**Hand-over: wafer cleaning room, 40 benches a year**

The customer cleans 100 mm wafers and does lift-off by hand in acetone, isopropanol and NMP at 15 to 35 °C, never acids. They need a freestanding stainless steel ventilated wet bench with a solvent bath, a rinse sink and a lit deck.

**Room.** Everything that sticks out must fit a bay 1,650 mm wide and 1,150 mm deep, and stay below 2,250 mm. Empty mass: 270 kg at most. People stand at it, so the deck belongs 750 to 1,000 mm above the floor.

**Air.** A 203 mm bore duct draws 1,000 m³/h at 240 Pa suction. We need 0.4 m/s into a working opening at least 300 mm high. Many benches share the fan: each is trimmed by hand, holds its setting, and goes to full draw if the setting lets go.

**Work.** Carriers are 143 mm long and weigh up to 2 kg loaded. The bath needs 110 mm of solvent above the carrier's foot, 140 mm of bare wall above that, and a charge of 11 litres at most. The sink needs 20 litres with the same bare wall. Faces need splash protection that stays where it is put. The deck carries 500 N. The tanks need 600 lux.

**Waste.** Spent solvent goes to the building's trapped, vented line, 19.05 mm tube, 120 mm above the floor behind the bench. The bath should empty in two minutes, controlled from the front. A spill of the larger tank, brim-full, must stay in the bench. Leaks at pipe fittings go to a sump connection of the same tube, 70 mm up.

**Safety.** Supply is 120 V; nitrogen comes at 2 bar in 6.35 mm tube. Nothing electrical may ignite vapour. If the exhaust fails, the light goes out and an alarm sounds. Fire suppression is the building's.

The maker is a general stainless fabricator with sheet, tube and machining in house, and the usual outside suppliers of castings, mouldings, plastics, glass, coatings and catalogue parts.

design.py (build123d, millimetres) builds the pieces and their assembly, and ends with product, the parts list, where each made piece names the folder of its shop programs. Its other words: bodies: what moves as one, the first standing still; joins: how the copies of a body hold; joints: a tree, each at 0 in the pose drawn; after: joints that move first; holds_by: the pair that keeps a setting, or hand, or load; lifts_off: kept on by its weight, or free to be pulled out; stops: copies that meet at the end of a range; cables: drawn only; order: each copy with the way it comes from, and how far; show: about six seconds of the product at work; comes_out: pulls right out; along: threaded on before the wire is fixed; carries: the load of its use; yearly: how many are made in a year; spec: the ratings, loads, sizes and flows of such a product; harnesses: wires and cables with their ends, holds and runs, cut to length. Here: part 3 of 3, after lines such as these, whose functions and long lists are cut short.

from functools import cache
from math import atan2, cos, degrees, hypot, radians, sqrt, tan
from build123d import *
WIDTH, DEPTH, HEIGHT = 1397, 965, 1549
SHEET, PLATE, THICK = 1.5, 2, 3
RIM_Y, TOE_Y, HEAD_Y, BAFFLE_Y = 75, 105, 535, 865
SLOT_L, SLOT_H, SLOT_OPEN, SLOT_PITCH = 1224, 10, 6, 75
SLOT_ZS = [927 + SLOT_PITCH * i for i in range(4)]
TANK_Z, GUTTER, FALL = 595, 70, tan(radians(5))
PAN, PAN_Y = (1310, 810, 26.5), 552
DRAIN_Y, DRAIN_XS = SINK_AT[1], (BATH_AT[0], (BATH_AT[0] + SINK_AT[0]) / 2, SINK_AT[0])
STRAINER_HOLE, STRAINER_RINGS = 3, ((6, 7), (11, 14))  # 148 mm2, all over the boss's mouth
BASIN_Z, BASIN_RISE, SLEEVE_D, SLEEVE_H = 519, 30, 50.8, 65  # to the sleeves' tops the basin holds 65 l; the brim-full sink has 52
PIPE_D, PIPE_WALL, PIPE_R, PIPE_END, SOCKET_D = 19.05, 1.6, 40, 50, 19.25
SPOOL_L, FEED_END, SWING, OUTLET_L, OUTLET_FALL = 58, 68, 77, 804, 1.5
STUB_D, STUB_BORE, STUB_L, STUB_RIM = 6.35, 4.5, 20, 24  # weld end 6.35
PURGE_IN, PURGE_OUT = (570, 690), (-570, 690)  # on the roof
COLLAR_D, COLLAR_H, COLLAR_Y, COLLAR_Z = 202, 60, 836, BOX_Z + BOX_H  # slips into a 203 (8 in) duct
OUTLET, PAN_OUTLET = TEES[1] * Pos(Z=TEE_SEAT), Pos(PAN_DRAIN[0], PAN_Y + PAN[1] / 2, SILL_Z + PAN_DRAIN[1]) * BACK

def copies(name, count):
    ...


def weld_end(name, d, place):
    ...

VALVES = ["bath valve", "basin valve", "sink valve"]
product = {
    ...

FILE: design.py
    "spec": {
        "size": [None, PAN_Y + PAN[1] / 2 + SPOOL_L, COLLAR_Z + COLLAR_H],  # the drains stand 50 behind the body
        "grams": 243000, "volts": 120, "watts": 20, "wafer": 100, "range_c": [15, 35], "bar": 0.06,
        "meets": ["acetone", "isopropanol", "NMP"],
        "wetted": ["Deck-1", "Deck hatch-1", "Bath-1", "Sink-1", "Basin-1", "Bath grid-1", "Sink grid-1", "Link pipe-1", "Outlet pipe-1", "Eye shield-1", "Lens-1",
                   *[name for piece in ("Bath end", "Sink end", "Tank tail", "Branch pipe", "Header") for name in copies(piece, 2)],
                   *[name for piece in ("Drain boss", "Strainer", "Strainer screw", "Strainer nut", "Union", "Feed pipe", "Drop pipe",
                                        "Valve body", "Valve handle") for name in copies(piece, 3)]],
        "mates": [["Collar-1", "duct 203", [0, COLLAR_Y, COLLAR_Z + COLLAR_H], [0, 0, 1]],
                  weld_end("Purge inlet-1", STUB_D, Pos(*PURGE_IN, HEIGHT + STUB_L)),
                  weld_end("Outlet pipe-1", PIPE_D, OUTLET * Pos(Z=OUTLET_L)), weld_end("Drop pipe-3", PIPE_D, PAN_OUTLET * Pos(Z=SPOOL_L))],
        "flows": [
            # 1000 m3/h, drawn by the building's fan; its 240 Pa are a suction
            {"of": "air", "bar": 0.0024, "in": [0, BAFFLE_Y - SHEET / 2, SLOT_ZS[-1] + (SLOT_H - SLOT_OPEN) / 2],
             "out": [0, COLLAR_Y, COLLAR_Z - 20], "open": {"damper": 0}},
            # The pressure behind the orifice
            {"of": "nitrogen", "bar": 0.0013, "in": [*PURGE_IN, HEIGHT + STUB_L / 2], "out": [*PURGE_OUT, HEIGHT + STUB_L / 2]},
            *[{"of": "solvent", "bar": 0.06, "in": [x + STRAINER_RINGS[1][0], DRAIN_Y, z + 5], "out": list((OUTLET * Pos(Z=OUTLET_L - 5)).position),
               "open": {name: 90}, "shut": {name: 0}, "bore": 12} for name, x, z in zip(VALVES, DRAIN_XS, (TANK_Z, BASIN_Z, TANK_Z))]],
    },
}
